We need a small pneumatic guided linear thruster for the catalogue: a slide that pushes tooling out one inch and pulls it back without letting it twist or droop. The buyers are machine builders and small automation shops. They bolt it into clamping, stop and transfer stations, in any attitude, indoors on ordinary shop air. Plan on 1,200 a year.

It should carry 15 kg at 300 mm/s, with the load's centre 50 mm in front of the tooling face. Lying flat and fully out, it may sag no more than 0.25 mm at that centre. With light tooling it must give 250 N both ways from 5.5 bar. Some customers run 6.9 bar, and the cylinder has to stand 17 bar. It mustn't hammer at either end, and the user must be able to tune the landing with the unit bolted down. Keep it within 190 mm long when retracted, 130 mm wide and 75 mm high with the air fittings on, and under 2.2 kg. The electrical plug and loose cable don't count. It bolts down with four 1/4 in cap screws on 1-3/8 in along the stroke by 1-7/8 in across. Tooling goes on four 1/4-20 holes, 2 in by 1 in. Air comes in 1/4 in tube. The controller wants a 24 V, 100 mA signal when the slide is out, through a male four-pin A-coded M12 plug: pin 1 plus, pin 3 minus, pin 4 signal.

We have lathes, mills, grinders and a small press shop. Outside we can get castings, forgings, extrusions, mouldings, laser-cut sheet, welding, heat treatment, plating and circuit boards, plus the usual catalogues of bearings, seals, fasteners and fittings.

# The design

**What the load does to a one-inch slide**

The payload weighs 15 × 9.81 = 147 N. The moving parts add about 0.9 kg, so a vertical lift needs 15.9 × 9.81 = 156 N. The hardest case for the guide is flat and fully out. The load's centre is then about 102 mm ahead of the block that carries the guide.

At 300 mm/s the moving mass holds 0.5 × 15.9 × 0.3² = 0.72 J. Stopped in 1 mm of rubber, that averages 720 N on top of the air thrust. Spread over 12 mm it averages 60 N.

**Who carries the side load, and what moves the plate**

| Choice | Option | Result at the brief's limits |
|---|---|---|
| Guide | Piston rod alone, 7.9 mm | Sags about 2 mm and lets the plate turn: out |
| | Two 1/2 in shafts | 0.20 mm bending + 0.09 mm play = 0.29 mm: out |
| | **Two 5/8 in shafts** | 0.084 + 0.092 = about 0.18 mm |
| Bearings | Ball bushings, 1-1/8 in outside | At this shaft spacing they cut into the mounting holes |
| | **Composite sleeves, 3/4 in outside** | 3.8 mm of metal left beside those holes |
| Bore | 25 mm | 243 N on the return: out |
| | **27 mm (1-1/16 in)** | 316 N out, 288 N back |
| Cylinder | Bored in the block | Switch about 12 mm from the bore; no leak test before final assembly |
| | **Separate round cylinder** | Tested alone, replaced alone |
| Landing | Rubber only | About 720 N extra, not adjustable |
| | **Air cushions with needles** | Acts over 11 to 12 mm, adjustable |

The sleeves sit at both ends of a 76.2 mm block, so their centres are 50.8 mm apart. Each shaft carries 74 N at 114 mm beyond the front sleeve's centre. Its bending is F·a²(a + L)/(3EI) = 74 × 114² × 165 / (3 × 205,000 × 3,083) = 0.08 mm.

The front pair of sleeves takes 147 × 165/50.8 = 477 N, or 239 N each. Over 15.9 × 25.4 mm that is 0.6 MPa. With 330 N on the rear pair and a friction factor of 0.15, drag is about 120 N. The remaining 195 N reaches 300 mm/s in under 4 mm, so rolling bearings aren't needed.

**Letting three parallel members agree**

Rod and two shafts all fix to one plate, and any error in spacing would bend them. The plate therefore screws onto the rod first. Each shaft floats 0.2 mm each way in a 16.25 mm seat until its screw is tightened with the slide retracted. At 14 N m the screw clamps with about 14/(0.2 × 0.00794) = 8.8 kN, which at a friction factor of 0.15 grips with 1.3 kN against the load's 74 N, so friction holds the shaft.

The rod's bushing has 0.16 mm of play, about three times that of the sleeves. The side load stays on the shafts.

**The cylinder and its nose**

The 0.79 mm stainless tube sees 1.7 × 27/(2 × 0.79) = 29 MPa at 17 bar. Its ends are rolled into grooves in two aluminium heads. A bolted joint would need tie rods or flanges in the 38 mm cavity.

The front head's threaded nose passes through a 4.8 mm wall of the block and takes a 5/8-18 nut. A dowel sets the ports 13° off upright, so the switch cable passes the elbow and both cushion needles point 60° from upright.

The nose is narrowest at its thread relief, 14 mm outside and 10 mm inside, or 75 mm². A nut torque of 25 N m gives about 7.9 kN and 104 MPa there, against about 240 MPa yield.

**Landing**

A brass boss on each side of the piston enters a lip seal in the head. The trapped air then leaves past a needle. A ball check lets air back in for a prompt start.

A closed mounting plate would cover a needle that faced the underside, so both point up and to one side. The rear one lies in the open. A 4 mm hole, slanting down from the block's top, leads a screwdriver with a slim 75 mm shank to the front one. The needles sit 2.8 mm nearer the piston than the ports, which leaves 1.4 mm of metal between that hole and a mounting hole.

Going out, two collars meet urethane bumpers while the piston still has 1 mm to spare. Coming back, a 104 mm² ring on the piston lands on the rear head.

**Knowing that the slide is out**

A split magnet ring on the piston works a reed switch on top of the tube, in the block's slot. The tube must be non-magnetic, which 304 is. A band, bracket and single screw hold the switch. The board is potted, and the resin also bonds the cover.

**Pieces at 1,200 a year**

Metal comes from bar, tube and sheet, as this volume doesn't call for casting or forging tools.

| Piece | Material | Process and what it asks |
|---|---|---|
| Block | 6061-T6 | Milled, anodised; both sleeve bores and the nose hole reamed in one set-up; the slanting needle hole started with an end mill |
| Tooling plate | 6061-T6 | Milled, anodised; shaft seats and rod hole in one set-up |
| Guide shafts | Hardened shaft steel | Faced, tapped, ground, chromed |
| Collars | 11SMnPb30 | Turned, cross-drilled, slit, blackened |
| Bumpers | Urethane rubber | Die-cut from sheet |
| Tube | Stainless 304 | Cut, honed, rolled in at assembly |
| Heads | 6061-T6 | Turned, jig-drilled, anodised; lips staked over needle and ball |
| Piston | 6061-T6 | Turned, jig-drilled |
| Rod, needles | Stainless 303 | Turned; rod ground |
| Cushion bosses | Brass C360 | Turned |
| Switch body | PBT-GF30 | Moulded; 1° draft, one side pin |
| Switch cover, bracket, band, nut | Stainless 304 | Laser-cut; nut tapped, the others bent |
| Switch board | FR4 | Etched and populated |

Sleeves, bronze rod bushing, seals, magnet, balls, dowel, screws, hexagon nuts, air fittings and plug are bought.

**Air and cable**

The rear port has a banjo flow control and the front port a swivel elbow, both for 1/4 in tube. The 3.8 mm cable leaves the front of the switch and runs over the block to the M12 plug. It stays with the frame and doesn't flex with the stroke.

**Building and servicing it**

1. Build piston and heads, roll the tube, fit the elbow and test for leaks. The elbow goes in here because the slot leaves a spanner no swing.
2. Press in the sleeves, slide the cylinder in from the rear and tighten the nose nut.
3. Run on the rod nut. Turn the rod into the plate with a key through the plate's hole, and lock it.
4. Insert the shafts, then tighten their screws with the slide retracted. Add bumpers and collars.
5. Strap on the switch, fit the flow control and wire the plug.

The cylinder comes out as a unit. Its rolled and staked joints aren't meant to be opened, so worn seals mean a new cylinder.

**Check against the brief**

| Target | Verdict |
|---|---|
| One inch of stroke | Met: 25.4 mm |
| 250 N both ways at 5.5 bar | To be tested: 316 and 288 N before friction, which leaves 38 N for seals and sleeves on the return |
| 15 kg, any attitude | Moving it met by calculation: thrust is 2.0 times the lifted weight going out, 1.8 coming back; on the worst slope weight and sleeve drag make √(156² + 120²) = 197 N against 288 N; holding a vertical load with the air off missed |
| 300 mm/s | To be tested; the 91 N left on that slope reaches it in about 8 mm, before seal friction |
| Sag 0.25 mm | To be tested: 0.18 mm calculated, without give in sleeves and joints or the tolerances of bore and shaft, which must be added |
| No hammering | To be tested at 5.5 and 6.9 bar: landing estimated at 0.1 to 0.2 m/s |
| Tuned while bolted down | Met: a screwdriver reaches both needles from above, clear of elbow and flow control |
| 17 bar | Tube met at 29 MPa against about 205 MPa yield; rolled joints and fittings to be proof-tested |
| 190 × 130 × 75 mm | Met without the check valve for lifting: 170 long, 116 over the bumpers, 67 over the elbow; height with that valve to be worked out |
| Under 2.2 kg | Met: 1.9 kg, estimated from volumes |
| Mounting, tooling, air tube, plug | Met: 1/4 in screw holes at 1-3/8 × 1-7/8 in, 1/4-20 holes at 2 × 1 in, 1/4 in push-in ends, male four-pin A-coded M12 |
| Signal when out | Wiring met; switching point to be tested; a reed rated for 24 V, 100 mA to be specified |
| 1,200 a year | Processes chosen for it; not costed, and shop hours to be worked out |

Nothing holds a vertical load when the air is off. Units that lift therefore need a pilot-operated check valve at the port that bears the load; its place within the 75 mm height has to be worked out, the load's creep with the air cut has to be tested, and before servicing the load must be propped and then the trapped air bled.

Trade-offs, two of them still open:

- The return stop is metal on metal, so a badly set needle will be heard. This is open: if the landing knocks in the test, the return needs a urethane bumper too.
- The nose neck is thin and an overtightened nut could stretch it, so the nut needs a torque wrench.
- Only 1.4 mm of metal separates the mounting holes from the cavity, and one of them from the front needle's hole.
- The flow control throttles the return only. Outward speed is set at the valve's exhaust.
- The gaps at plate and collars can pinch, and the machine must guard them. Whether buyers will do so has yet to be asked; if not, the unit needs its own covers.

The model that follows doesn't have the check valve yet, and that holds up its release.

design.py (build123d, millimetres) builds the pieces and their assembly, and ends with product, the parts list, where each made piece names the folder of its shop programs. Its other words: bodies: what moves as one, the first standing still; joins: how the copies of a body hold; joints: a tree, each at 0 in the pose drawn; rattles: tumbles in a closed room; stops: copies that meet at the end of a range; cables: drawn only; order: each copy with the way it comes from, and how far; show: about six seconds of the product at work; stands: false if it is held, hung or bolted down; mounted: what a wall, door or bench holds; in_place: wound, tied or threaded where it sits; yearly: how many are made in a year; spec: the ratings, loads, sizes and flows of such a product; drives: what moves each axis; tools: tool points with their payload; tolerances: datums, sizes and fits that matter, by piece. Part 1 of 2:

FILE: design.py
"""Pneumatic guided linear thruster: 1-1/16 in bore, 1 in stroke, composite bearings, air cushions, magnetic piston."""

from math import cos, radians, sin, sqrt, tan

from build123d import *


# x runs along the stroke from the block's rear face toward the tooling plate. The slide stands retracted.
STROKE = 1 * IN
EDGE = 0.4  # edge break
LEAD = 0.5  # lead-in of bores and shaft ends

# Threads: major diameter, pitch, tap drill
UNC_6 = (3.5, IN / 32, 2.7)  # 6-32 UNC
UNF_10 = (4.83, IN / 32, 4.1)  # 10-32 UNF
UNC_14 = (6.35, IN / 20, 5.1)  # 1/4-20 UNC
UNF_14 = (6.35, IN / 28, 5.5)  # 1/4-28 UNF
UNF_516 = (7.94, IN / 24, 6.9)  # 5/16-24 UNF
UNF_58 = (15.88, IN / 18, 14.5)  # 5/8-18 UNF
# 1/8-27 NPT to ASME B1.20.1, made up with sealant: its major diameter is 10.24 at the port's mouth and 9.81 at the fitting's tip.
NPT_18 = (10, IN / 27, 11 / 32 * IN)  # drawn plain, at the mean of that taper
M3_FINE = (3, 0.35, 2.65)  # M3 x 0.35
M12 = (12, 1, 11)  # M12 x 1
DRILL_SLOPE = tan(radians(59))  # of a 118 degree point

# Block
BLOCK_L, BLOCK_W, BLOCK_H = 3 * IN, 4.25 * IN, 2 * IN
AXIS_Z = BLOCK_H / 2
SHAFT_PITCH = 3.1875 * IN
SHAFT_Y = (-SHAFT_PITCH / 2, SHAFT_PITCH / 2)
CAVITY_D, CAVITY_L = 1.5 * IN, 2.5625 * IN
NUT_POCKET_D, NUT_POCKET_L = 1.625 * IN, 0.25 * IN  # depth
NOSE_HOLE_D = 16
CLOCK_PIN, CLOCK_PIN_R, CLOCK_HOLE_D = (3, 8), 11, 3.4  # a dowel opposite the port clocks the cylinder and takes the nose nut's torque
SLOT_W, SLOT_END_X = 1.125 * IN, 1.9375 * IN
NEEDLE_ACCESS_D = 4  # for a screwdriver, from the top down to the front cushion needle
MOUNT_PITCH = (1.375 * IN, 1.875 * IN)
MOUNT_D, MOUNT_CBORE_D, MOUNT_CBORE_L = 17 / 64 * IN, 13 / 32 * IN, 6.75  # for 1/4 in socket head cap screws
LABEL = (51, 22, 0.1)
LABEL_Z = 27.5

# Sleeve bearings, 5/8 x 3/4 x 1 in with a flange; their bore is that after pressing in
SEAT_D, SLEEVE_L, SLEEVE_BORE, SLEEVE_PRESS = 0.75 * IN, 1 * IN, 15.9, 0.06
FLANGE_D, FLANGE_T, RECESS_D = 22.2, 1.6, 22.6

# Tooling plate and guide shafts
PLATE_T, PLATE_H, PLATE_GAP = 0.625 * IN, 1.75 * IN, 10.3
PLATE_X = BLOCK_L + PLATE_GAP
TOOL_PITCH = (2 * IN, 1 * IN)  # four 1/4-20 UNC holes for the tooling
SHAFT_FIT = 0.625 * IN  # bore of the collars
SHAFT_D, SHAFT_L = 15.83, 6.1875 * IN  # ground size, under the chrome
# Each shaft floats 0.2 in its seat until its screw is tightened, so the plate centres on the piston rod and the shafts on their sleeves.
SHAFT_SEAT_D, SHAFT_SEAT_L = 16.25, 0.125 * IN
SHAFT_TAP_L, SHAFT_DRILL_L = 16.5, 20
SCREW_HOLE_D, SCREW_CBORE_D, SCREW_CBORE_L = 11 / 32 * IN, 0.5 * IN, 8.3
SHAFT_SCREW = (0.75 * IN, 11.9, 7.94, 0.25 * IN)  # length, head diameter, head height, key

# Collars and bumpers
COLLAR_D, COLLAR_T = 1.3125 * IN, 0.4375 * IN
SLIT_W, SLIT_PAST = 1.2, 11  # the saw runs on into the far wall, which is the hinge
CLAMP_OFFSET, CLAMP_SEAT, CLAMP_HOLE_D, CLAMP_CBORE_D = 12.2, 3.5, 5.1, 8.3
FACE_GROOVE_D, FACE_GROOVE_DEPTH = 23.5, 0.35
COLLAR_SCREW = (0.4375 * IN, 7.92, 4.83, 5 / 32 * IN)
BUMPER_D, BUMPER_T, BUMPER_BORE = 1.375 * IN, 0.25 * IN, 16

# Cylinder tube, rolled into a groove in each head
BORE, TUBE_D, TUBE_L, TUBE_LEAD = 27, 1.125 * IN, 62.7, 0.3
BEAD_AT, BEAD_R, BEAD_DEPTH = 1.7, 1.5, 0.6
CLOCK = 13  # the ports stand this far from upright: the cable passes the elbow, both needles point 60 degrees from upright

# Heads: z runs outward from the face that the piston sees
HEAD_D, FRONT_HEAD_L, REAR_HEAD_L = 28.5, 0.8125 * IN, 0.5625 * IN
SPIGOT_D, SPIGOT_L, SPIGOT_LEAD = 26.95, 7.5, 0.8
ORING_GROOVE = (24.5, 1.6, 2)  # diameter, from, width, for O-ring 24 x 1.5
POCKET_D, REAR_POCKET_L, FRONT_POCKET_L = 10.3, 20, 24
CUSHION_GROOVE = (14.3, 1.3, 3)  # for U-cup 3/8 x 9/16 in
PORT_Z = SPIGOT_L + REAR_HEAD_L / 2
PORT_TAP_L, PORT_DRILL_L, PORT_ENGAGED = 13.8, 15.8, 6.95  # the taper tap's tip runs on into the pocket to reach gauge; a fitting's depth when wrench-tight
NEEDLE_ANGLE, CHECK_ANGLE = 73, 200  # from the port; both needles point 60 degrees from upright, where a screwdriver reaches them from above
NEEDLE_Z = PORT_Z - 2.8  # nearer the piston than the port, so the screwdriver passes the mounting screw
BLEED_D, BLEED_R = 1.8, 10.2  # drillings from the cylinder to needle and check; they end clear of both seats
BLEEDS = ((NEEDLE_ANGLE, 17.5, 11.3), (CHECK_ANGLE, -2, 14))  # angle, slant toward the axis, length; the second enters behind the ball, so backflow seats it
ORIFICE_D, NEEDLE_FLOOR_R, NEEDLE_TAP_R = 1.5, 6.15, 6.7
NEEDLE_BORE, NEEDLE_BORE_R, NEEDLE_MOUTH_D = 4, 9.9, 4.5  # where the needle's O-ring runs, and its lead-in
CHECK_D, CHECK_FLOOR_R, CHECK_BALL_D = 2.8, 8.6, 2.5  # the ball lifts 0.6 against the plug ball
PLUG_BALL_D, PLUG_SEAT_D, PLUG_SEAT_R = 3, 2.97, 12  # pressed down on the step of its seat
# A cone punch stakes both mouths in to a lip: its bore, and the radii between which it lies.
NEEDLE_LIP = (3.4, 13, 13.35)  # stops the needle two turns off its seat, with its O-ring still in the bore
PLUG_LIP = (2.6, 13.3, 13.7)  # closes over the plug ball
NOSE_L, PILOT_D, PILOT_L, NOSE_RELIEF = 0.5 * IN, 15.97, 1.6, (14, 2.65)
CLOCK_SEAT_D, CLOCK_SEAT_L, CLOCK_PIN_IN = 2.98, 5, 4.2
# The rod's bushing is pressed in until the punch stops on the nose's tip, then sized. It has three times the play of the sleeves, so the shafts take the side load.
BUSHING_D, BUSHING_L, BUSHING_BORE, BUSHING_PRESS, BUSHING_CHAMFER = 10, 12, 8.08, 0.03, 0.2  # thin, so the nose keeps its wall under thread and relief
ROD_SEAL_D, ROD_SEAL_L = 0.4375 * IN, 3  # for U-cup 5/16 x 7/16 in: it goes in from the nose and snaps into its groove, which the bushing closes
ROD_HOLE_D = 8.5
NOSE_Z = SPIGOT_L + FRONT_HEAD_L
BUSHING_Z = NOSE_Z + NOSE_L - BUSHING_L
NOSE_NUT, ROD_NUT = (15 / 16 * IN, 5 / 16 * IN), (0.5 * IN, 3 / 16 * IN)  # across flats, thickness
FRONT_FACE_X = CAVITY_L - NOSE_Z
REAR_FACE_X = FRONT_FACE_X + 2 * SPIGOT_L - TUBE_L

# Cushion needle: z runs outward from its tip. It stands one turn off its seat; two turns open 1.3 mm2
NEEDLE_TIP_R, NEEDLE_TIP_D, NEEDLE_CONE = 5.52, 0.8, (1.9, 1)
NEEDLE_STEM_TO, NEEDLE_THREAD_FROM, NEEDLE_RELIEF = 1.4, 1.95, (2.5, 3.8, 1.1)  # the relief: diameter, from, width
NEEDLE_LAND_D, NEEDLE_LAND_TO = 3.9, 7.1  # this shoulder meets the staked lip
NEEDLE_GROOVE = (2.5, 5.3, 1.3)  # for O-ring 2.5 x 1, whose drag keeps the setting
NEEDLE_NECK_D, NEEDLE_L, NEEDLE_SLOT = 3, 7.9, (1.2, 0.7)

# Piston, cushion bosses and rod
PISTON_D, PISTON_L = 26.8, 21.3  # going out, the bumpers stop it 1 mm short of the front head; coming back, it lands on the rear head
RING_D, RING_BORE, RING_L = 18.5, 14.5, 2  # stop ring on each face: 104 mm2, outside the cushion seal's groove and inside the U-cups'
RELIEF_D, RELIEF_AT = 1, 1.25
CUP_ROOT_D, CUP_GROOVE_W, OUTER_LAND, MAGNET_GROOVE_W, CUP_BEVEL = 20.6, 3.6, 1.4, 3.15, 0.4
MAGNET_D, MAGNET_W, MAGNET_SPLIT = 26.2, 3.1, 0.5  # split, so it opens over the lands without being stretched
BOSS_D, BOSS_L, BOSS_BORE, BOSS_NOSE = 0.375 * IN, 17, 6.5, (8.5, 1.5)  # each cushion acts over the last 12 mm
STUD_L, STUD_CHAMFER, STUD_RELIEF = 8, 0.6, (5.1, 1.6)
SOCKET_AF, SOCKET_L, SOCKET_PILOT, SOCKET_MOUTH_D = 5 / 32 * IN, 3, (4, 5), 4.9  # for a 5/32 in key, in the spear's nose and the rod's end
ROD_D, ROD_L, ROD_THREAD_L, ROD_CHAMFER = 7.92, 73, 0.75 * IN, 0.7
ROD_TAIL_L, ROD_TAIL_THREAD_L = 25.8, 11
FLATS_AF, FLATS_FROM, FLATS_W = 0.25 * IN, 52.5, 3.5
ROD_X = REAR_FACE_X + PISTON_L - RING_L + BOSS_L  # the rod's shoulder
HEAD_O_RING, NEEDLE_O_RING = (24, 1.5), (2.5, 1)  # bore, cord
PISTON_CUP_H, SMALL_CUP_H, LIP = 3.2, 2.4, 0.3  # LIP: how far a free lip stands past what it seals on

# Switch and its clamp: x from the band screw, z from the cylinder's axis
SWITCH_X, SWITCH_TOP = 2.75, 27.2
BRACKET_T, BRACKET_R = 0.91, 0.91  # folded with open corners, not drawn as a cup
COVER_T, COVER_R = 0.76, 0.76
RIM_Z = SWITCH_TOP - BRACKET_T
BAND_T, BAND_W, BAND_R, BAND_LEAN = 0.3, 9.5, 0.6, 19
BAND_LAP, BAND_HOLE_D = 5, 3.8  # its ends overlap on the nut, pinned by the screw
TAKE_UP = 1.2  # the screw can draw nut and band this much further up
BAND_HOOP = TUBE_D / 2 - 0.1  # drawn tight on the tube
BAND_Z = RIM_Z - TAKE_UP - 2 * BAND_T - 0.02
BAND_ENDS = (BAND_Z, RIM_Z - TAKE_UP - BAND_T)
BAND_NUT, BAND_NUT_R = (BAND_W, 12.2, 4.76), 1  # as wide as the band's flat, which bends over its edges
BRACKET_L, BRACKET_SKIRT, BRACKET_FOOT_W, BRACKET_RELIEF, BRACKET_PLAY = 13.7, 2.4, 14.6, 0.5, 0.5
BAND_SCREW = (0.5 * IN, 6.9, 2.1)  # length, head diameter, head height
LOCK_WASHER = (7.2, 3.7, 0.5)
BODY_FROM, BODY_L, BODY_W, BODY_WALL, BODY_RIM_R, DRAFT = 5.35, 21.8, 12.3, 1.3, 0.6, 1
BODY_X = BODY_FROM + BODY_L / 2
BODY_FOOT_Z = sqrt((TUBE_D / 2) ** 2 - (BODY_W / 2) ** 2)
BODY_FLOOR_Z, BOARD_Z, LEDGE, ROOM_R = 15.5, 16.5, 0.6, 0.4
TAIL_END, TAIL_W, TAIL_TOP_Z = -4.5, 8, 16.2  # the band screw's tip stands in a hole of this tail and keys the switch
COVER_FROM, COVER_INSIDE, COVER_LEG = 7.15, 12.4, 10.5  # its legs are bonded to the body's flanks, over a gap of 0.1 to 0.3
BOARD, BOARD_CORNER = (17.4, 8.2, 0.8), 0.6
REED_AT, SURGE_AT, CLAMP_AT = (3.4, 0), (-3.2, 2.6), (-3.2, -1.05)  # parts on the board; the reed is over the magnet when the slide is out
PAD_X, PAD_PITCH, PAD_HOLE_D = -6.9, 2.6, 0.8  # solder holes of the three cores
CABLE_D, CABLE_Z, CABLE_HOLE_D = 3.8, 22.8, 3.9  # the jacket fills its hole, so the body holds resin to the rim
CORE_D, CORE_BEND_R, JACKET_END_X = 1, 4, BODY_X + 4

# Air fittings: z runs outward from the tip of the thread
FLOW_SWING, ELBOW_SWING = 44, 23  # from pointing straight back, toward -y
HEX_TURN, SLOT_TURN = 15, 25  # where hexagons and the band screw's slot come to rest
FLOW_SQUARE, FLOW_FOOT_Z, FLOW_TOP_Z, FLOW_STEM_D = 15.9, 9.7, 27.2, 9
FLOW_BOSS_D, FLOW_BOSS_Z, FLOW_BOSS_L = 13.6, 18.4, 14.5
FLOW_FLARE_D, FLOW_FLARE_TO, FLOW_FLARE_R = 15.6, 11, 6  # the boss blends into the body
FLOW_HEX_AF, FLOW_HEX_H, FLOW_NEEDLE_D = 9 / 16 * IN, 4.7, 6
FLOW_WASHER, FLOW_FLANGE_T = (13, NPT_18[0], 1.8), 0.6  # it seals the swivel against the stem's flange; the port seals in its thread
FLOW_THREAD = (FLOW_NEEDLE_D, 0.5)
FITTING_AF, FITTING_THREAD_L, FITTING_L, FITTING_IN = 0.5 * IN, 9.5, 23.5, 5.5
ELBOW_AF, ELBOW_SQUARE, ELBOW_Z, ELBOW_TOP_Z, ELBOW_L, ELBOW_D = 7 / 16 * IN, 8, 26.3, 31.1, 21.5, 12.8
ELBOW_THREAD_L, ELBOW_HEX_TO, ELBOW_NECK_TO, ELBOW_FLARE_L = 11.2, 15.7, 20.2, 2
ELBOW_TURNS, PLUG_TURNS = 4, 5  # turns of thread that stand in the open, drawn as rings
AIR_TUBE_D, AIR_BORE = 0.25 * IN, 4.5  # push-in ends for 1/4 in tube
COLLET_D, COLLET_T, COLLET_NECK_D, COLLET_JAW_D, COLLET_IN, COLLET_GAP = 0.5 * IN, 2, 8.6, 10, 6, 0.8
COLLET_RING = (9.2, 11, 0.15)  # sunk band in the release ring's face: diameters, depth

# M12 plug: z runs from the gland toward the pins. It lies on the tooling plate only while unplugged;
# in use the machine's lead holds it clear of the plate, so it is counted with the frame
PLUG_AT, PLUG_HEADING, PLUG_D = (82, 5.5), -60, 20
GLAND_AF, GLAND_L, SHELL_D, KNURL_RIBS = 13, 4.8, 18.6, 72
SHELL_TO, GRIP_TO, PLUG_NUT_TO, PLUG_THREAD_TO, PLUG_L = 35.3, 41.1, 46.6, 54.7, 56.7
SHROUD_D, SHROUD_BORE, SHROUD_L, PIN_D, PIN_CIRCLE = 10.2, 8.3, 9, 1, 5  # IEC 61076-2-101
GLAND_NECK_D, GLAND_TO, SHELL_BORE, TERMINAL_Z, TERMINAL_D, TERMINAL_L = 10, 10.8, 15, 29, 3, 6
PINS = [Location((0, 0, TERMINAL_Z)) * place for place in PolarLocations(PIN_CIRCLE / 2, 4, start_angle=-45)]  # the A key, on +x, lies between pins 1 and 2

UP = (Align.CENTER, Align.CENTER, Align.MIN)
DOWN = (Align.CENTER, Align.CENTER, Align.MAX)
CUT = Mode.SUBTRACT


def profile(*points, plane=Plane.XZ):
    """Half the section of a round piece, from (diameter, z) corners."""
    with BuildSketch(plane) as section:
        with BuildLine():
            Polyline(*[(d / 2, z) for d, z in points], close=True)
        make_face()
    return section.sketch


def drilled(d, mouth, floor, plane=Plane.XZ):
    """Half the section of a drilled hole from z = mouth down to floor, with its 118 degree point."""
    return profile((0, mouth), (d, mouth), (d, floor), (0, floor - d / 2 / DRILL_SLOPE), plane=plane)


def groove(d, start, width, to):
    """Half the section of a groove between diameters d and to."""
    return profile((d, start), (to, start), (to, start + width), (d, start + width))


def vee(d, pitch, z):
    """Half the section of one turn of a thread's groove, at z."""
    return profile((d - 1.1 * pitch, z), (d + 0.2, z - 0.4 * pitch), (d + 0.2, z + 0.4 * pitch))


def socket_pilot(z):
    """Half the section of a hexagon socket's pilot hole, with its lead-in and room for the broach's chips."""
    d, depth = SOCKET_PILOT
    return profile((0, z), (SOCKET_MOUTH_D, z), (d, z - (SOCKET_MOUTH_D - d) / 2), (d, z - depth), (0, z - depth - d / 2 / DRILL_SLOPE))


def socket(z):
    with BuildSketch(Plane.XY.offset(z)) as hexagon:
        RegularPolygon(SOCKET_AF / 2, 6, major_radius=False)
    return hexagon.sketch


def bent(start, heading, legs, t, plane):
    """Section of a strip whose inner face leaves start along heading; each leg is (straight, bend to the left, inner radius)."""
    with BuildSketch(plane) as section:
        with BuildLine():
            ends = []
            for out in (0, t):
                way = Vector(1, 0).rotate(Axis.Z, heading)
                at = first = Vector(start) + way.rotate(Axis.Z, -90) * out
                for straight, angle, radius in legs:
                    at = Line(at, at + way * straight) @ 1
                    if angle:
                        at = JernArc(at, way, radius + out, angle) @ 1
                        way = way.rotate(Axis.Z, angle)
                ends.append((first, at))
            for inner, outer in zip(*ends):
                Line(inner, outer)
        make_face()
    return section.sketch


def rims(part, radius):
    """The circular edges of that radius."""
    return part.edges().filter_by(GeomType.CIRCLE).filter_by(lambda e: abs(e.radius - radius) < 1e-3)


def outward(angle):
    """The direction at that angle round a piece's z axis."""
    return Vector(cos(radians(angle)), sin(radians(angle)), 0)


def level(angle):
    """In a head: the z of what lies at that angle. Port and check share one level, the needle has its own."""
    return NEEDLE_Z if abs(angle) == NEEDLE_ANGLE else PORT_Z


def radial(angle):
    """In a head: z runs out from the axis, at the level of port, needle or check."""
    return Plane((0, 0, level(angle)), x_dir=(0, 0, 1), z_dir=outward(angle))


def radial_section(angle):
    """In a head: the plane and axis for a profile that runs out from the axis, at the level of port, needle or check."""
    return Plane((0, 0, level(angle)), x_dir=(0, 0, 1), z_dir=outward(angle + 90)), Axis((0, 0, level(angle)), outward(angle))


def bleed(angle, slant):
    """In a head: z runs along a drilling that starts in the inner face."""
    return Plane(outward(angle) * BLEED_R, z_dir=Vector(0, 0, 1) - outward(angle) * tan(radians(slant)))


# ---------------------------------------------------------------- guide unit


def make_block():
    with BuildPart() as block:
        Box(BLOCK_L, BLOCK_W, BLOCK_H, align=(Align.MIN, Align.CENTER, Align.MIN))
        chamfer(block.edges().filter_by(Axis.Z), EDGE)
        # slot for ports and switch
        with BuildSketch(Plane.XY.offset(BLOCK_H)):
            SlotCenterPoint((0, 0), (SLOT_END_X, 0), SLOT_W)
        extrude(amount=-AXIS_Z, mode=CUT)
        with Locations((BLOCK_L / 2, 0, BLOCK_H)), GridLocations(*MOUNT_PITCH, 2, 2):
            CounterBoreHole(MOUNT_D / 2, MOUNT_CBORE_D / 2, MOUNT_CBORE_L)
        levels = block.edges().group_by(Axis.Z)
        chamfer(levels[0] + levels[-1], EDGE)
        rear = Plane((0, 0, AXIS_Z), x_dir=(0, 1, 0), z_dir=(-1, 0, 0))
        front = Plane((BLOCK_L, 0, AXIS_Z), x_dir=(0, 1, 0), z_dir=(1, 0, 0))
        # the cylinder's cavity, the wall that carries its nose, and the nut's pocket
        with Locations(rear):
            CounterBoreHole(NOSE_HOLE_D / 2, CAVITY_D / 2, CAVITY_L)
            Cone(CAVITY_D / 2, CAVITY_D / 2 + EDGE, EDGE, align=DOWN, mode=CUT)
        with Locations(rear.offset(-CAVITY_L)):
            Cone(NOSE_HOLE_D / 2, NOSE_HOLE_D / 2 + LEAD, LEAD / DRILL_SLOPE, align=DOWN, mode=CUT)
        with Locations(front):
            Hole(NUT_POCKET_D / 2, NUT_POCKET_L)
            Cone(NUT_POCKET_D / 2, NUT_POCKET_D / 2 + EDGE, EDGE, align=DOWN, mode=CUT)
            with PolarLocations(CLOCK_PIN_R, 1, start_angle=-90 - CLOCK):
                Hole(CLOCK_HOLE_D / 2, BLOCK_L - CAVITY_L)
        # sleeve seats, in line through the block, with a recess for each flange
        for face in (rear, front):
            with Locations(face), GridLocations(SHAFT_PITCH, 0, 2, 1):
                CounterBoreHole(SEAT_D / 2, RECESS_D / 2, FLANGE_T)
            with Locations(face.offset(-FLANGE_T)), GridLocations(SHAFT_PITCH, 0, 2, 1):
                Cone(SEAT_D / 2, SEAT_D / 2 + LEAD, LEAD, align=DOWN, mode=CUT)
        # the screwdriver's way to the front cushion needle, in line with it
        with Locations(NEEDLES[0]):
            Cylinder(NEEDLE_ACCESS_D / 2, BLOCK_W, align=UP, mode=CUT)
    return block.part


def make_tooling_plate():
    """z = 0 is the face toward the block."""
    with BuildPart() as plate:
        Box(BLOCK_W, PLATE_H, PLATE_T, align=UP)
        chamfer(plate.edges().filter_by(Axis.Z), EDGE)
        with Locations((0, 0, PLATE_T)):
            with GridLocations(SHAFT_PITCH, 0, 2, 1):
                CounterBoreHole(SCREW_HOLE_D / 2, SCREW_CBORE_D / 2, SCREW_CBORE_L)
            with GridLocations(*TOOL_PITCH, 2, 2):
                Hole(UNC_14[0] / 2)
            Hole(UNF_516[0] / 2)
        with GridLocations(SHAFT_PITCH, 0, 2, 1):
            Cylinder(SHAFT_SEAT_D / 2, SHAFT_SEAT_L, align=UP, mode=CUT)
        levels = plate.edges().group_by(Axis.Z)
        chamfer(levels[0] + levels[-1], EDGE)
    return plate.part


def make_guide_shaft():
    with BuildPart() as shaft:
        Cylinder(SHAFT_D / 2, SHAFT_L, align=UP)
        chamfer(shaft.edges().filter_by(GeomType.CIRCLE), LEAD)
        revolve(drilled(UNF_516[2], SHAFT_L, SHAFT_L - SHAFT_DRILL_L), Axis.Z, mode=CUT)
        with Locations((0, 0, SHAFT_L)):
            CounterSinkHole(UNF_516[0] / 2, UNF_516[0] / 2 + EDGE, SHAFT_TAP_L, 90)
    return shaft.part


def make_collar():
    """The slit opens toward -x; the screw goes in from +y; the grooved face meets the bumper."""
    with BuildPart() as collar:
        Cylinder(COLLAR_D / 2, COLLAR_T, align=UP)
        Hole(SHAFT_FIT / 2)
        chamfer(collar.edges().filter_by(GeomType.CIRCLE), EDGE)
        wide = 2 * FACE_GROOVE_DEPTH
        revolve(profile((FACE_GROOVE_D - wide, COLLAR_T), (FACE_GROOVE_D, COLLAR_T - FACE_GROOVE_DEPTH), (FACE_GROOVE_D + wide, COLLAR_T)), Axis.Z, mode=CUT)
        with Locations(Plane((-CLAMP_OFFSET, 0, COLLAR_T / 2), z_dir=(0, 1, 0))):
            Cylinder(UNF_10[0] / 2, COLLAR_D / 2, align=DOWN, mode=CUT)
            Cylinder(CLAMP_HOLE_D / 2, COLLAR_D / 2, align=UP, mode=CUT)
            with Locations((0, 0, CLAMP_SEAT)):
                Cylinder(CLAMP_CBORE_D / 2, COLLAR_D / 2, align=UP, mode=CUT)
        with Locations((SLIT_PAST, 0)):
            Box(COLLAR_D, SLIT_W, COLLAR_T, align=(Align.MAX, Align.CENTER, Align.MIN), mode=CUT)
    return collar.part


def make_ring(d, bore, t):
    with BuildPart() as ring:
        Cylinder(d / 2, t, align=UP)
        Hole(bore / 2)
    return ring.part


def make_bumper():
    return make_ring(BUMPER_D, BUMPER_BORE, BUMPER_T)


def make_sleeve_bearing():
    """z = 0 is the flange's outer face."""
    with BuildPart() as sleeve:
        Cylinder((SEAT_D + SLEEVE_PRESS) / 2, SLEEVE_L, align=DOWN)
        chamfer(sleeve.edges().sort_by(Axis.Z)[0], LEAD)
        Cylinder(FLANGE_D / 2, FLANGE_T, align=DOWN)
        Hole(SLEEVE_BORE / 2)
        chamfer(rims(sleeve, SLEEVE_BORE / 2), EDGE)
    return sleeve.part


def make_cap_screw(thread, length, head_d, head_h, key):
    """ASME B18.3 socket head cap screw."""
    with BuildPart() as screw:
        Cylinder(head_d / 2, head_h, align=UP)
        Cylinder(thread[0] / 2, length, align=DOWN)
        levels = screw.edges().filter_by(GeomType.CIRCLE).sort_by(Axis.Z)
        chamfer([levels[0], levels[-1]], LEAD)
        with BuildSketch(Plane.XY.offset(head_h)):
            RegularPolygon(key / 2, 6, major_radius=False)
        extrude(amount=-0.6 * head_h, mode=CUT)
    return screw.part


def make_nut(thread, flats, t):
    with BuildPart() as nut:
        with BuildSketch():
            RegularPolygon(flats / 2, 6, major_radius=False)
        extrude(amount=t)
        bevel = flats / 10 * tan(radians(30))
        revolve(profile((thread[0], 0), (0.98 * flats, 0), (1.18 * flats, bevel), (1.18 * flats, t - bevel), (0.98 * flats, t), (thread[0], t)), Axis.Z, mode=Mode.INTERSECT)
    return nut.part


def make_dowel(d, length):
    with BuildPart() as dowel:
        Cylinder(d / 2, length, align=UP)
        chamfer(dowel.edges().filter_by(GeomType.CIRCLE), d / 10)
    return dowel.part


def make_label():
    with BuildPart() as label:
        with BuildSketch():
            RectangleRounded(*LABEL[:2], 3)
        extrude(amount=LABEL[2])
    return label.part


# ---------------------------------------------------------------- cylinder

BEAD_CENTRE_R = SPIGOT_D / 2 - BEAD_DEPTH + BEAD_R


def make_tube_blank():
    with BuildPart() as tube:
        Cylinder(TUBE_D / 2, TUBE_L, align=UP)
        Hole(BORE / 2)
        chamfer(rims(tube, BORE / 2), TUBE_LEAD)
    return tube.part


def make_cylinder_tube():
    with BuildPart() as tube:
        with BuildSketch(Plane.XZ):
            beads = [(BEAD_CENTRE_R, BEAD_AT), (BEAD_CENTRE_R, TUBE_L - BEAD_AT)]
            with Locations((TUBE_D / 2, 0)):
                Rectangle((TUBE_D - BORE) / 2, TUBE_L, align=(Align.MAX, Align.MIN))
            with Locations(*beads):
                Circle(BEAD_R)
                Circle(BEAD_R - (TUBE_D - BORE) / 2, mode=CUT)
            Rectangle(TUBE_D / 2, TUBE_L, align=Align.MIN, mode=Mode.INTERSECT)
        revolve(axis=Axis.Z)
        ends = rims(tube, BORE / 2).sort_by(Axis.Z)
        chamfer([ends[0], ends[-1]], TUBE_LEAD)
    return tube.part


def make_head(length, pocket_l, hand):
    """What both heads share, before staking. The port faces +x; hand is the way in which needle and check lie round from it."""
    end, r = SPIGOT_L + length, HEAD_D / 2
    with BuildPart() as head:
        revolve(profile((0, 0), (SPIGOT_D - 0.6, 0), (SPIGOT_D, SPIGOT_LEAD), (SPIGOT_D, SPIGOT_L), (HEAD_D - EDGE, SPIGOT_L), (HEAD_D, SPIGOT_L + EDGE / 2),
                        (HEAD_D, end - LEAD), (HEAD_D - 2 * LEAD, end), (0, end)), Axis.Z)
        revolve(groove(*ORING_GROOVE, HEAD_D), Axis.Z, mode=CUT)
        with Locations((0, 0, SPIGOT_L - BEAD_AT)):
            Torus(BEAD_CENTRE_R, BEAD_R, mode=CUT)
        # pocket for the cushion boss, and its seal's groove
        revolve(profile((0, 0), (POCKET_D + 2 * EDGE, 0), (POCKET_D, EDGE), (POCKET_D, pocket_l), (0, pocket_l)), Axis.Z, mode=CUT)
        revolve(groove(*CUSHION_GROOVE, 0), Axis.Z, mode=CUT)
        # port, 1/8-27 NPT, through into the pocket
        with Locations(radial(0).offset(r - PORT_TAP_L)):
            Cylinder(NPT_18[0] / 2, r, align=UP, mode=CUT)
        # needle chamber with its thread and the bore for its O-ring; ball check with the plug ball's seat
        for angle, drills, step_d, step_r in ((NEEDLE_ANGLE, [(M3_FINE[2], NEEDLE_FLOOR_R), (NEEDLE_BORE, NEEDLE_BORE_R)], M3_FINE[0], NEEDLE_TAP_R),
                                              (CHECK_ANGLE, [(CHECK_D, CHECK_FLOOR_R)], PLUG_SEAT_D, PLUG_SEAT_R)):
            section, axis = radial_section(hand * angle)
            for d, floor_r in drills:
                revolve(drilled(d, r + 1, floor_r, section), axis, mode=CUT)
            with Locations(radial(hand * angle).offset(step_r)):
                Cylinder(step_d / 2, r, align=UP, mode=CUT)
        with Locations(radial(hand * NEEDLE_ANGLE).offset(r)):
            Cone(NEEDLE_MOUTH_D / 2 - 1, NEEDLE_MOUTH_D / 2 + 1, 2, mode=CUT)
        # needle and check each join the pocket to the cylinder, past the cushion seal
        for angle, slant, length_in in BLEEDS:
            with Locations(radial(hand * angle)):
                Cylinder(ORIFICE_D / 2, r, align=UP, mode=CUT)
            with Locations(bleed(hand * angle, slant)):
                Cylinder(BLEED_D / 2, 2 * length_in, mode=CUT)
            with Locations(bleed(hand * angle, slant).offset(length_in)):
                Cone(BLEED_D / 2, 0, BLEED_D / 2 / DRILL_SLOPE, align=UP, mode=CUT)
    return head.part


def staked(blank, hand):
    """A head with its lips pushed in over the needle and the plug ball."""
    with BuildPart() as head:
        add(blank)
        for angle, bore, (d, under, over) in ((NEEDLE_ANGLE, NEEDLE_BORE, NEEDLE_LIP), (CHECK_ANGLE, PLUG_SEAT_D, PLUG_LIP)):
            section, axis = radial_section(hand * angle)
            revolve(profile((d, under), (bore + EDGE, under), (bore + EDGE, over + EDGE), (d, over + EDGE), plane=section), axis)
            revolve(profile((0, over), (d, over), (d + 2 * (HEAD_D / 2 + 1 - over), HEAD_D / 2 + 1), (0, HEAD_D / 2 + 1), plane=section), axis, mode=CUT)
    return head.part


def make_rear_head_blank():
    return make_head(REAR_HEAD_L, REAR_POCKET_L, -1)


def make_rear_head():
    return staked(make_rear_head_blank(), -1)


def make_front_head_blank():
    tip, (relief_d, relief_w) = NOSE_Z + NOSE_L, NOSE_RELIEF
    plain = make_head(FRONT_HEAD_L, FRONT_POCKET_L, 1)
    with BuildPart() as head:
        add(plain)
        # nose: pilot, relief and 5/8-18 UNF thread
        revolve(profile((0, NOSE_Z), (PILOT_D, NOSE_Z), (PILOT_D, NOSE_Z + PILOT_L), (relief_d, NOSE_Z + PILOT_L), (relief_d, NOSE_Z + PILOT_L + relief_w),
                        (UNF_58[0], NOSE_Z + PILOT_L + relief_w), (UNF_58[0], tip - 1), (UNF_58[0] - 2, tip), (0, tip)), Axis.Z)
        # the bushing's seat, and the rod seal's groove behind it
        floor = BUSHING_Z - ROD_SEAL_L
        revolve(profile((0, tip), (BUSHING_D + 2 * EDGE, tip), (BUSHING_D, tip - EDGE), (BUSHING_D, BUSHING_Z), (ROD_SEAL_D, BUSHING_Z), (ROD_SEAL_D, floor),
                        (ROD_HOLE_D, floor), (ROD_HOLE_D, 0), (0, 0)), Axis.Z, mode=CUT)
        # seat of the clocking dowel
        with Locations((-CLOCK_PIN_R, 0, NOSE_Z)):
            CounterSinkHole(CLOCK_SEAT_D / 2, CLOCK_HOLE_D / 2, CLOCK_SEAT_L, 90)
        with Locations((-CLOCK_PIN_R, 0, NOSE_Z - CLOCK_SEAT_L)):
            Cone(0, CLOCK_SEAT_D / 2, CLOCK_SEAT_D / 2 / DRILL_SLOPE, align=DOWN, mode=CUT)
    return head.part


def make_front_head():
    return staked(make_front_head_blank(), 1)


def make_cushion_needle():
    (cone_d, cone_l), land_z = NEEDLE_CONE, sum(NEEDLE_RELIEF[1:])
    with BuildPart() as needle:
        revolve(profile((0, 0), (NEEDLE_TIP_D, 0), (cone_d, cone_l), (cone_d, NEEDLE_STEM_TO), (M3_FINE[0], NEEDLE_THREAD_FROM), (M3_FINE[0], land_z),
                        (NEEDLE_LAND_D, land_z), (NEEDLE_LAND_D, NEEDLE_LAND_TO), (NEEDLE_NECK_D, NEEDLE_LAND_TO), (NEEDLE_NECK_D, NEEDLE_L), (0, NEEDLE_L)), Axis.Z)
        for cut in (NEEDLE_RELIEF, NEEDLE_GROOVE):
            revolve(groove(*cut, NEEDLE_BORE), Axis.Z, mode=CUT)
        with Locations((0, 0, NEEDLE_L)):
            Box(NEEDLE_BORE, *NEEDLE_SLOT, align=DOWN, mode=CUT)
    return needle.part


def make_piston():
    with BuildPart() as piston:
        cup_z, middle = RING_L + OUTER_LAND, PISTON_L / 2
        # half: stop ring, land with a bevel that lets air under the lip, U-cup groove, land, magnet groove
        revolve(profile((RING_BORE, 0), (RING_D, 0), (RING_D, RING_L), (PISTON_D, RING_L), (PISTON_D, cup_z - CUP_BEVEL), (PISTON_D - 2 * CUP_BEVEL, cup_z),
                        (CUP_ROOT_D, cup_z), (CUP_ROOT_D, cup_z + CUP_GROOVE_W), (PISTON_D, cup_z + CUP_GROOVE_W), (PISTON_D, middle - MAGNET_GROOVE_W / 2),
                        (CUP_ROOT_D, middle - MAGNET_GROOVE_W / 2), (CUP_ROOT_D, middle), (UNF_14[0], middle), (UNF_14[0], RING_L), (RING_BORE, RING_L)), Axis.Z)
        with Locations((0, 0, RELIEF_AT)):
            Cylinder(RELIEF_D / 2, PISTON_D, rotation=(90, 0, 0), mode=CUT)
        mirror(about=Plane.XY.offset(middle))
    return piston.part


def make_magnet_ring():
    with BuildPart() as magnet:
        Cylinder(MAGNET_D / 2, MAGNET_W, align=UP)
        Hole(CUP_ROOT_D / 2)
        Box(MAGNET_D, MAGNET_SPLIT, MAGNET_W, align=(Align.MIN, Align.CENTER, Align.MIN), mode=CUT)
    return magnet.part


def make_cushion_sleeve():
    nose_d, nose_l = BOSS_NOSE
    with BuildPart() as sleeve:
        revolve(profile((BOSS_BORE, 0), (BOSS_D, 0), (BOSS_D, BOSS_L - nose_l), (nose_d, BOSS_L), (BOSS_BORE, BOSS_L)), Axis.Z)
    return sleeve.part


def make_cushion_spear():
    (nose_d, nose_l), (relief_d, relief_w) = BOSS_NOSE, STUD_RELIEF
    with BuildPart() as spear:
        revolve(profile((0, -STUD_L), (UNF_14[0] - 2 * STUD_CHAMFER, -STUD_L), (UNF_14[0], STUD_CHAMFER - STUD_L), (UNF_14[0], -relief_w), (relief_d, -relief_w), (relief_d, 0),
                        (BOSS_D, 0), (BOSS_D, BOSS_L - nose_l), (nose_d, BOSS_L), (0, BOSS_L)), Axis.Z)
        # the socket leaves the nose's cone whole for the cushion seal's lip
        revolve(socket_pilot(BOSS_L), Axis.Z, mode=CUT)
        extrude(socket(BOSS_L), -SOCKET_L, mode=CUT)
    return spear.part


def make_piston_rod():
    """z = 0 is the shoulder. The tail has a 1/4-28 UNF thread, the front end 5/16-24 UNF."""
    with BuildPart() as rod:
        Cylinder(ROD_D / 2, ROD_L, align=UP)
        with Locations((0, 0, ROD_L)):
            Cylinder(UNF_516[0] / 2, ROD_THREAD_L + 0.5, align=DOWN)
        Cylinder(UNF_14[0] / 2, ROD_TAIL_L, align=DOWN)
        levels = rod.edges().filter_by(GeomType.CIRCLE).sort_by(Axis.Z)
        chamfer([levels[0], levels[-1]], ROD_CHAMFER)
        with Locations((0, 0, FLATS_FROM)), GridLocations(0, FLATS_AF + ROD_D, 1, 2):
            Box(ROD_D, ROD_D, FLATS_W, align=UP, mode=CUT)
        # a straight key through the plate's hole turns the rod in
        revolve(socket_pilot(ROD_L), Axis.Z, mode=CUT)
        extrude(socket(ROD_L), -SOCKET_L, mode=CUT)
    return rod.part


def make_u_cup(bore, d, h):
    """Heel on z = 0, lips toward +z, drawn as free."""
    s = d - bore
    with BuildPart() as cup:
        revolve(profile((bore + 0.1, 0), (d - 0.1, 0), (d + 2 * LIP, h - 0.4), (d + 2 * LIP, h), (d - 0.22 * s, h), (d - 0.38 * s, 0.45 * h),
                        (bore + 0.38 * s, 0.45 * h), (bore + 0.22 * s, h), (bore - 2 * LIP, h), (bore - 2 * LIP, h - 0.4)), Axis.Z)
    return cup.part


def make_o_ring(bore, cord):
    with BuildPart() as ring:
        Torus((bore + cord) / 2, cord / 2)
    return ring.part


def make_ball(d):
    with BuildPart() as ball:
        Sphere(d / 2)
    return ball.part


def make_rod_bushing():
    with BuildPart() as bushing:
        Cylinder((BUSHING_D + BUSHING_PRESS) / 2, BUSHING_L, align=UP)
        Hole(BUSHING_BORE / 2)
        chamfer(bushing.edges().filter_by(GeomType.CIRCLE), BUSHING_CHAMFER)
    return bushing.part


# ---------------------------------------------------------------- switch

CORNER = 90 - BAND_LEAN


def leg_y(out, z):
    """Half the width at height z between the band's two legs, or between lines that lie out further out."""
    return (BAND_HOOP + out - z * sin(radians(BAND_LEAN))) / cos(radians(BAND_LEAN))


def band_legs():
    setback = BAND_R * tan(radians(CORNER / 2))
    ends = [BAND_LAP + leg_y(0, z) - setback for z in BAND_ENDS]
    sides = [(z - BAND_HOOP * sin(radians(BAND_LEAN))) / cos(radians(BAND_LEAN)) - setback for z in BAND_ENDS]
    return [(ends[0], CORNER, BAND_R), (sides[0], 180 + 2 * BAND_LEAN, BAND_HOOP), (sides[1], CORNER, BAND_R), (ends[1], 0, 0)]


def make_switch_band():
    with BuildPart() as band:
        extrude(bent((BAND_LAP, BAND_Z), 180, band_legs(), BAND_T, Plane.YZ), BAND_W / 2, both=True)
        with Locations((0, 0, BAND_Z)):
            Cylinder(BAND_HOLE_D / 2, 6 * BAND_T, mode=CUT)
    return band.part


BRACKET_FLAT = leg_y(BAND_T + BRACKET_PLAY, RIM_Z) - BRACKET_R * tan(radians(CORNER / 2))  # half the width of the flat top
BRACKET_HEEL = -BRACKET_L / 2 + BRACKET_T + BRACKET_R  # where the foot's bend begins
FOOT_NECK_Z = RIM_Z - BRACKET_R - BRACKET_RELIEF
FOOT_Z = sqrt((TUBE_D / 2) ** 2 - (BRACKET_FOOT_W / 2 - 0.5) ** 2)


def make_switch_bracket():
    """Stands on the tube with its foot and on the switch with its front edge; its skirts cover the band's corners."""
    with BuildPart() as bracket:
        lean = radians(BAND_LEAN)
        tip = (BRACKET_FLAT + BRACKET_R * cos(lean) + BRACKET_SKIRT * sin(lean), RIM_Z - BRACKET_R * (1 - sin(lean)) - BRACKET_SKIRT * cos(lean))
        skirts = [(BRACKET_SKIRT, CORNER, BRACKET_R), (2 * BRACKET_FLAT, CORNER, BRACKET_R), (BRACKET_SKIRT, 0, 0)]
        extrude(bent(tip, 90 + BAND_LEAN, skirts, BRACKET_T, Plane.YZ.offset(BRACKET_L / 2)), BRACKET_L / 2 - BRACKET_HEEL - BRACKET_RELIEF, dir=(-1, 0, 0))
        heel = [(BRACKET_RELIEF, 90, BRACKET_R), (BRACKET_RELIEF, 0, 0)]
        extrude(bent((BRACKET_HEEL + BRACKET_RELIEF, RIM_Z), 180, heel, BRACKET_T, Plane.XZ), BRACKET_FLAT, both=True)
        with BuildSketch(Plane.YZ.offset(-BRACKET_L / 2)):
            with Locations((0, FOOT_NECK_Z)):
                Rectangle(BRACKET_FOOT_W, FOOT_NECK_Z - FOOT_Z, align=(Align.CENTER, Align.MAX))
            Circle(TUBE_D / 2, mode=CUT)
        extrude(amount=BRACKET_T)
        with Locations((0, 0, SWITCH_TOP)):
            Hole(BAND_HOLE_D / 2, 2 * BRACKET_T)
    return bracket.part


def make_band_nut():
    with BuildPart() as nut:
        with BuildSketch():
            RectangleRounded(*BAND_NUT[:2], BAND_NUT_R)
        extrude(amount=BAND_NUT[2])
        Hole(UNC_6[0] / 2)
    return nut.part


def make_band_screw():
    """ASME B18.6.3 slotted pan head screw."""
    length, head_d, head_h = BAND_SCREW
    with BuildPart() as screw:
        Cylinder(head_d / 2, head_h, align=UP)
        fillet(screw.edges().sort_by(Axis.Z)[-1], 1.3)
        Cylinder(UNC_6[0] / 2, length, align=DOWN)
        with Locations((0, 0, head_h)):
            Box(1.1, head_d + 1, 1.1, align=DOWN, mode=CUT)
    return screw.part


def make_lock_washer():
    d, bore, t = LOCK_WASHER
    with BuildPart() as washer:
        with BuildSketch():
            Circle(d / 2)
            Circle(bore / 2, mode=CUT)
            with PolarLocations(d / 2, 10):
                Rectangle(1.6, 0.9, mode=CUT)
        extrude(amount=t)
    return washer.part


COVER_LEGS = [(COVER_LEG, 90, COVER_R), (COVER_INSIDE - 2 * COVER_R, 90, COVER_R), (COVER_LEG, 0, 0)]
COVER_L = BODY_FROM + BODY_L - COVER_FROM


def make_switch_cover():
    with BuildPart() as cover:
        extrude(bent((COVER_INSIDE / 2, RIM_Z - COVER_R - COVER_LEG), 90, COVER_LEGS, COVER_T, Plane.YZ.offset(COVER_FROM)), COVER_L, dir=(1, 0, 0))
    return cover.part


def make_switch_room():
    """The inside of the switch body, with a ledge for the board."""
    shrink = 2 * (BODY_WALL + (RIM_Z - BODY_FOOT_Z) * tan(radians(DRAFT)))
    with BuildPart() as room:
        for top, floor, length, width in ((RIM_Z, BOARD_Z, BODY_L - shrink, BODY_W - shrink), (BOARD_Z, BODY_FLOOR_Z, BOARD[0] - 2 * LEDGE, BOARD[1] - 2 * LEDGE)):
            with BuildSketch(Plane.XY.offset(top)), Locations((BODY_X, 0)):
                RectangleRounded(length, width, 2 * ROOM_R)
            extrude(amount=floor - top, taper=DRAFT)
            fillet(room.edges().group_by(Axis.Z)[0], ROOM_R)
    return room.part


def core_corners(k):
    """Core k (-1, 0, 1) of the switch cable runs from the jacket's end back and down to its solder hole."""
    pad = Vector(BODY_X + PAD_X, k * PAD_PITCH, BOARD_Z + BOARD[2])
    return Vector(JACKET_END_X, k * 1.2 * CORE_D, CABLE_Z), Vector(pad.X, pad.Y, CABLE_Z), pad


def make_switch_potting():
    """Resin poured over the board, round its parts and the cable."""
    # what runs under the board and up the cover's legs is left out
    room, top = make_switch_room(), BOARD_Z + BOARD[2] + 0.06  # over copper and solder mask
    with BuildPart() as resin:
        add(room)
        split(bisect_by=Plane.XY.offset(top))
        for (x, y), size in ((REED_AT, (8.8, 3.7, 2.5)), (SURGE_AT, (2.6, 1.2, 0.8)), (CLAMP_AT, (1.6, 2.9, 2.6))):
            with Locations((BODY_X + x, y, top)):
                Box(*size, align=UP, mode=CUT)
        with Locations(Plane.YZ.offset(JACKET_END_X)), Locations((0, CABLE_Z)):
            Cylinder(CABLE_HOLE_D / 2, BODY_L, align=UP, mode=CUT)
        for k in (-1, 0, 1):
            start, corner, pad = core_corners(k)
            with BuildLine() as way:
                FilletPolyline(start + (start - corner).normalized(), corner, pad - Vector(0, 0, 1), radius=CORE_BEND_R)
            with BuildSketch(Plane(start + (start - corner).normalized(), z_dir=corner - start)):
                Circle(CORE_D / 2 + 0.05)
            sweep(path=way.wire(), mode=CUT)
    return resin.part


def make_switch_body():
    room = make_switch_room()
    with BuildPart() as body:
        with BuildSketch(Plane.XY.offset(BODY_FOOT_Z)), Locations((BODY_X, 0)):
            Rectangle(BODY_L, BODY_W)
        extrude(amount=RIM_Z - BODY_FOOT_Z, taper=DRAFT)
        fillet(body.edges().group_by(Axis.Z)[-1].filter_by(Axis.X), BODY_RIM_R)
        with BuildSketch(Plane.XY.offset(BODY_FOOT_Z)), Locations((TAIL_END, 0)):
            RectangleRounded(BODY_X - TAIL_END, TAIL_W, 1.5, align=(Align.MIN, Align.CENTER))
        extrude(amount=TAIL_TOP_Z - BODY_FOOT_Z, taper=DRAFT)
        with Locations((0, 0, TAIL_TOP_Z)):
            Hole(BAND_HOLE_D / 2)
        Cylinder(TUBE_D / 2, 4 * BODY_L, rotation=(0, 90, 0), mode=CUT)  # saddle
        add(room, mode=CUT)
        with Locations(Plane.YZ.offset(BODY_X)), Locations((0, CABLE_Z)):
            Cylinder(CABLE_HOLE_D / 2, BODY_L, align=UP, mode=CUT)
    return body.part


def make_switch_board():
    with BuildPart() as board:
        with BuildSketch():
            RectangleRounded(*BOARD[:2], BOARD_CORNER)
            with Locations((PAD_X, 0)), GridLocations(0, PAD_PITCH, 1, 3):
                Circle(PAD_HOLE_D / 2, mode=CUT)
        extrude(amount=BOARD[2])
    return board.part


# ---------------------------------------------------------------- bought fittings and plug, modelled simply


def make_flow_control_body():
    """Swivels on the stem; its 1/8-27 NPT inlet faces +x."""
    with BuildPart() as body:
        with Locations((0, 0, FLOW_FOOT_Z)):
            Box(FLOW_SQUARE, FLOW_SQUARE, FLOW_TOP_Z - FLOW_FOOT_Z, align=UP)
        revolve(profile((0, FLOW_FOOT_Z), (14, FLOW_FOOT_Z), (14.4, FLOW_FOOT_Z + 2.5), (21.2, FLOW_FOOT_Z + 6.5), (21.2, FLOW_TOP_Z - 1), (19.4, FLOW_TOP_Z), (0, FLOW_TOP_Z)),
                Axis.Z, mode=Mode.INTERSECT)
        with BuildSketch(Plane((0, 0, FLOW_BOSS_Z), x_dir=(0, 1, 0), z_dir=(0, 0, -1))) as boss:
            Polygon((0, 0), (FLOW_BOSS_D / 2, 0), (FLOW_FLARE_D / 2, FLOW_SQUARE / 2), (FLOW_BOSS_D / 2, FLOW_FLARE_TO), (FLOW_BOSS_D / 2, FLOW_BOSS_L), (0, FLOW_BOSS_L), align=None)
            fillet(boss.vertices().filter_by_position(Axis.Y, FLOW_SQUARE / 2, FLOW_FLARE_TO), FLOW_FLARE_R)
        revolve(axis=Axis((0, 0, FLOW_BOSS_Z), (1, 0, 0)))
        fillet(body.edges().group_by(Axis.X)[-1], 1)
        with Locations(Plane.YZ.offset(FLOW_BOSS_L)), Locations((0, FLOW_BOSS_Z)):
            CounterBoreHole(3, NPT_18[0] / 2, FITTING_IN + 2, FLOW_BOSS_L)
        Hole(FLOW_STEM_D / 2)
        with Locations((0, 0, FLOW_BOSS_Z)):
            Cylinder(FLOW_STEM_D / 2 + 1.3, 6.4, mode=CUT)
    return body.part

def make_flow_control_stem():
    top = FLOW_TOP_Z + FLOW_HEX_H
    with BuildPart() as stem:
        with BuildSketch(Plane.XY.offset(FLOW_TOP_Z)):
            RegularPolygon(FLOW_HEX_AF / 2, 6, major_radius=False)
            Circle(FLOW_HEX_AF / 2 + 0.4, mode=Mode.INTERSECT)
        extrude(amount=FLOW_HEX_H)
        chamfer(stem.edges().group_by(Axis.Z)[-1], 0.3)
        revolve(profile((0, 0), (NPT_18[0] - 1, 0), (NPT_18[0], LEAD), (NPT_18[0], FLOW_FOOT_Z), (FLOW_STEM_D, FLOW_FOOT_Z), (FLOW_STEM_D, top),
                        (7.6, top), (6.8, top + 0.5), (0, top + 0.5)), Axis.Z)
        with Locations((0, 0, FLOW_FOOT_Z - FLOW_WASHER[2])):
            Cylinder(FLOW_WASHER[0] / 2, FLOW_FLANGE_T, align=DOWN)
        with Locations((0, 0, top + 0.5)):
            CounterBoreHole(AIR_BORE / 2, FLOW_NEEDLE_D / 2, top - FLOW_BOSS_Z + 4)
        with Locations((0, 0, FLOW_BOSS_Z)):
            Cylinder(2, FLOW_STEM_D + 1, rotation=(0, 90, 0), mode=CUT)
    return stem.part


def make_flow_control_needle():
    with BuildPart() as needle:
        revolve(profile((0, FLOW_BOSS_Z - 4), (1, FLOW_BOSS_Z - 4), (2.6, FLOW_BOSS_Z + 3), (FLOW_NEEDLE_D, FLOW_BOSS_Z + 3), (FLOW_NEEDLE_D, FLOW_TOP_Z + 1), (0, FLOW_TOP_Z + 1)), Axis.Z)
        with Locations((0, 0, FLOW_TOP_Z + 1)):
            Box(FLOW_NEEDLE_D + 1, 1, 1.2, align=DOWN, mode=CUT)
    return needle.part


def make_flow_control_washer():
    return make_ring(*FLOW_WASHER)


def push_in_bore(mouth, plane=Plane.XZ):
    """Half the section of a push-in end: the collet's seat and the tube's socket, down to the tube stop."""
    catch, seat, stop = mouth - COLLET_IN + 2, mouth - COLLET_IN, mouth - 13
    return profile((0, mouth), (COLLET_NECK_D, mouth), (COLLET_NECK_D, catch), (COLLET_JAW_D, catch), (COLLET_JAW_D, seat), (AIR_TUBE_D, seat), (AIR_TUBE_D, stop), (0, stop), plane=plane)


def make_push_in_fitting():
    with BuildPart() as fitting:
        with BuildSketch(Plane.XY.offset(FITTING_THREAD_L)):
            RegularPolygon(FITTING_AF / 2, 6, major_radius=False)
        extrude(amount=FITTING_L - FITTING_THREAD_L)
        revolve(profile((0, FITTING_THREAD_L), (12.4, FITTING_THREAD_L), (14.4, FITTING_THREAD_L + 1), (14.4, FITTING_L - 1), (12.4, FITTING_L), (0, FITTING_L)), Axis.Z, mode=Mode.INTERSECT)
        Cylinder(NPT_18[0] / 2, FITTING_THREAD_L, align=UP)
        Hole(AIR_BORE / 2)
        revolve(push_in_bore(FITTING_L), Axis.Z, mode=CUT)
    return fitting.part


def make_elbow():
    """Its push-in end faces +x."""
    with BuildPart() as elbow:
        Cylinder(NPT_18[0] / 2, ELBOW_THREAD_L, align=UP)
        for k in range(ELBOW_TURNS):
            revolve(vee(*NPT_18[:2], ELBOW_THREAD_L - (k + 0.7) * NPT_18[1]), Axis.Z, mode=CUT)
        with BuildSketch(Plane.XY.offset(ELBOW_THREAD_L)):
            RegularPolygon(ELBOW_AF / 2, 6, major_radius=False)
        extrude(amount=ELBOW_HEX_TO - ELBOW_THREAD_L)
        with Locations((0, 0, ELBOW_HEX_TO)):
            Cylinder(ELBOW_AF / 2 - 0.2, ELBOW_NECK_TO - ELBOW_HEX_TO, align=UP)
        with Locations((0, 0, ELBOW_NECK_TO)):
            Cone(ELBOW_AF / 2 - 0.2, ELBOW_SQUARE / 2 - 0.2, ELBOW_FLARE_L, align=UP)
        with BuildSketch(Plane.XY.offset(ELBOW_TOP_Z)):
            RectangleRounded(ELBOW_SQUARE, ELBOW_SQUARE, 1)
        extrude(amount=ELBOW_NECK_TO - ELBOW_TOP_Z)
        chamfer(elbow.edges().group_by(Axis.Z)[-1], 0.6)
        across, barrel = Plane((0, 0, ELBOW_Z), x_dir=(0, 1, 0), z_dir=(0, 0, -1)), Axis((0, 0, ELBOW_Z), (1, 0, 0))
        revolve(profile((0, 3), (7, 3), (ELBOW_D - 2, 5), (ELBOW_D, 6.5), (ELBOW_D, ELBOW_L - LEAD), (ELBOW_D - 1, ELBOW_L), (0, ELBOW_L), plane=across), barrel)
        revolve(push_in_bore(ELBOW_L, across), barrel, mode=CUT)
        revolve(profile((0, 0), (4, 0), (4, ELBOW_L), (0, ELBOW_L), plane=across), barrel, mode=CUT)
        Cylinder(AIR_BORE / 2, ELBOW_Z + 2.5, align=UP, mode=CUT)
    return elbow.part


def make_collet():
    """Release ring with its gripper; z = 0 is the fitting's mouth."""
    top = COLLET_GAP + COLLET_T
    with BuildPart() as collet:
        with Locations((0, 0, top)):
            Cylinder(COLLET_D / 2, COLLET_T, align=DOWN)
            fillet(collet.edges().sort_by(Axis.Z)[-1], 0.7)
            Cylinder(COLLET_NECK_D / 2, top + COLLET_IN, align=DOWN)
        with Locations((0, 0, -COLLET_IN)):
            Cylinder(COLLET_JAW_D / 2, 2, align=UP)
        with Locations((0, 0, top)):
            Hole(AIR_TUBE_D / 2 + 0.1)
            with PolarLocations(AIR_TUBE_D / 2 - 0.9, 8):
                Cylinder(1.4, top + 2, align=DOWN, mode=CUT)
        inner, outer, depth = COLLET_RING
        revolve(groove(inner, top - depth, depth, outer), Axis.Z, mode=CUT)
    return collet.part


def knurl(d, z, ribs):
    """A straight knurl's outline."""
    with BuildSketch(Plane.XY.offset(z)) as outline:
        Polygon(*[outward(180 * k / ribs) * (d / 2 - 0.2 * (k % 2)) for k in range(2 * ribs)], align=None)
    return outline.sketch


def make_plug_gland():
    with BuildPart() as gland:
        with BuildSketch():
            RegularPolygon(GLAND_AF / 2, 6, major_radius=False)
            Circle(GLAND_AF / 2 + 0.8, mode=Mode.INTERSECT)
        extrude(amount=GLAND_L)
        chamfer(gland.edges().group_by(Axis.Z)[0], EDGE)
        with Locations((0, 0, GLAND_L)):
            Cylinder(GLAND_NECK_D / 2, GLAND_TO - GLAND_L, align=UP)
        revolve(profile((0, 0), (8.5, 0), (CABLE_D, GLAND_L + 2), (CABLE_D, GLAND_TO), (0, GLAND_TO)), Axis.Z, mode=CUT)
    return gland.part


def make_plug_shell():
    with BuildPart() as shell:
        revolve(profile((GLAND_NECK_D, GLAND_L), (GLAND_AF + 1, GLAND_L), (SHELL_D - 1.6, GLAND_L + 9), (SHELL_D, GLAND_L + 15), (SHELL_D, SHELL_TO),
                        (SHELL_BORE, SHELL_TO), (SHELL_BORE, GLAND_L + 14), (GLAND_NECK_D, GLAND_TO)), Axis.Z)
        # finger flats
        with Locations((0, 0, GLAND_L)), PolarLocations(6.8, 4, start_angle=55):
            Box(4, SHELL_D, 9, align=(Align.MIN, Align.CENTER, Align.MIN), rotation=(0, 6, 0), mode=CUT)
    return shell.part


def make_plug_insert():
    """Contact carrier with its knurled grip and the A key of IEC 61076-2-101."""
    with BuildPart() as insert:
        extrude(knurl(PLUG_D, SHELL_TO, KNURL_RIBS), GRIP_TO - SHELL_TO)
        with Locations((0, 0, TERMINAL_Z)):
            Cylinder(SHELL_BORE / 2, SHELL_TO - TERMINAL_Z, align=UP)
        with Locations((0, 0, PLUG_L)):
            Cylinder(SHROUD_D / 2, PLUG_L - GRIP_TO, align=DOWN)
            Hole(SHROUD_BORE / 2, SHROUD_L)
            with Locations((SHROUD_BORE / 2, 0)):
                Cylinder(0.7, SHROUD_L, align=DOWN)
        with Locations(*PINS):
            Cylinder(PIN_D / 2, PLUG_L, align=UP, mode=CUT)
            with Locations((0, 0, TERMINAL_L / 2)):
                Cylinder(TERMINAL_D / 2, TERMINAL_L / 2, align=UP, mode=CUT)
            Cylinder(TERMINAL_D / 2 - LEAD, TERMINAL_L, align=UP, mode=CUT)
    return insert.part


def make_plug_pin():
    """Contact pin; z = 0 is the mouth of its terminal."""
    with BuildPart() as pin:
        Cylinder(PIN_D / 2, PLUG_L - TERMINAL_Z - 2, align=UP)
        fillet(pin.edges().sort_by(Axis.Z)[-1], 0.4)
        Cylinder(TERMINAL_D / 2 - LEAD, TERMINAL_L, align=UP)
        with Locations((0, 0, TERMINAL_L / 2)):
            Cylinder(TERMINAL_D / 2, TERMINAL_L / 2, align=UP)
    return pin.part


def make_plug_nut():
    """Coupling nut, M12 x 1."""
    with BuildPart() as nut:
        with Locations((0, 0, GRIP_TO)):
            Cylinder(PLUG_D / 2 - 2 * LEAD, LEAD, align=UP)  # seam behind the knurl
        extrude(knurl(PLUG_D, GRIP_TO + LEAD, KNURL_RIBS), PLUG_NUT_TO - GRIP_TO - 2 * LEAD)
        revolve(profile((0, PLUG_NUT_TO - LEAD), (PLUG_D - 0.7, PLUG_NUT_TO - LEAD), (PLUG_D - 1.7, PLUG_NUT_TO), (11, PLUG_NUT_TO), (11, PLUG_NUT_TO + 1.5),
                        (M12[0], PLUG_NUT_TO + 2), (M12[0], PLUG_THREAD_TO - 1), (11, PLUG_THREAD_TO - 0.5), (11, PLUG_THREAD_TO), (0, PLUG_THREAD_TO)), Axis.Z)
        for k in range(PLUG_TURNS):
            revolve(vee(*M12[:2], PLUG_THREAD_TO - (k + 1.5) * M12[1]), Axis.Z, mode=CUT)
        with Locations((0, 0, PLUG_THREAD_TO)):
            Hole(SHROUD_D / 2)
    return nut.part
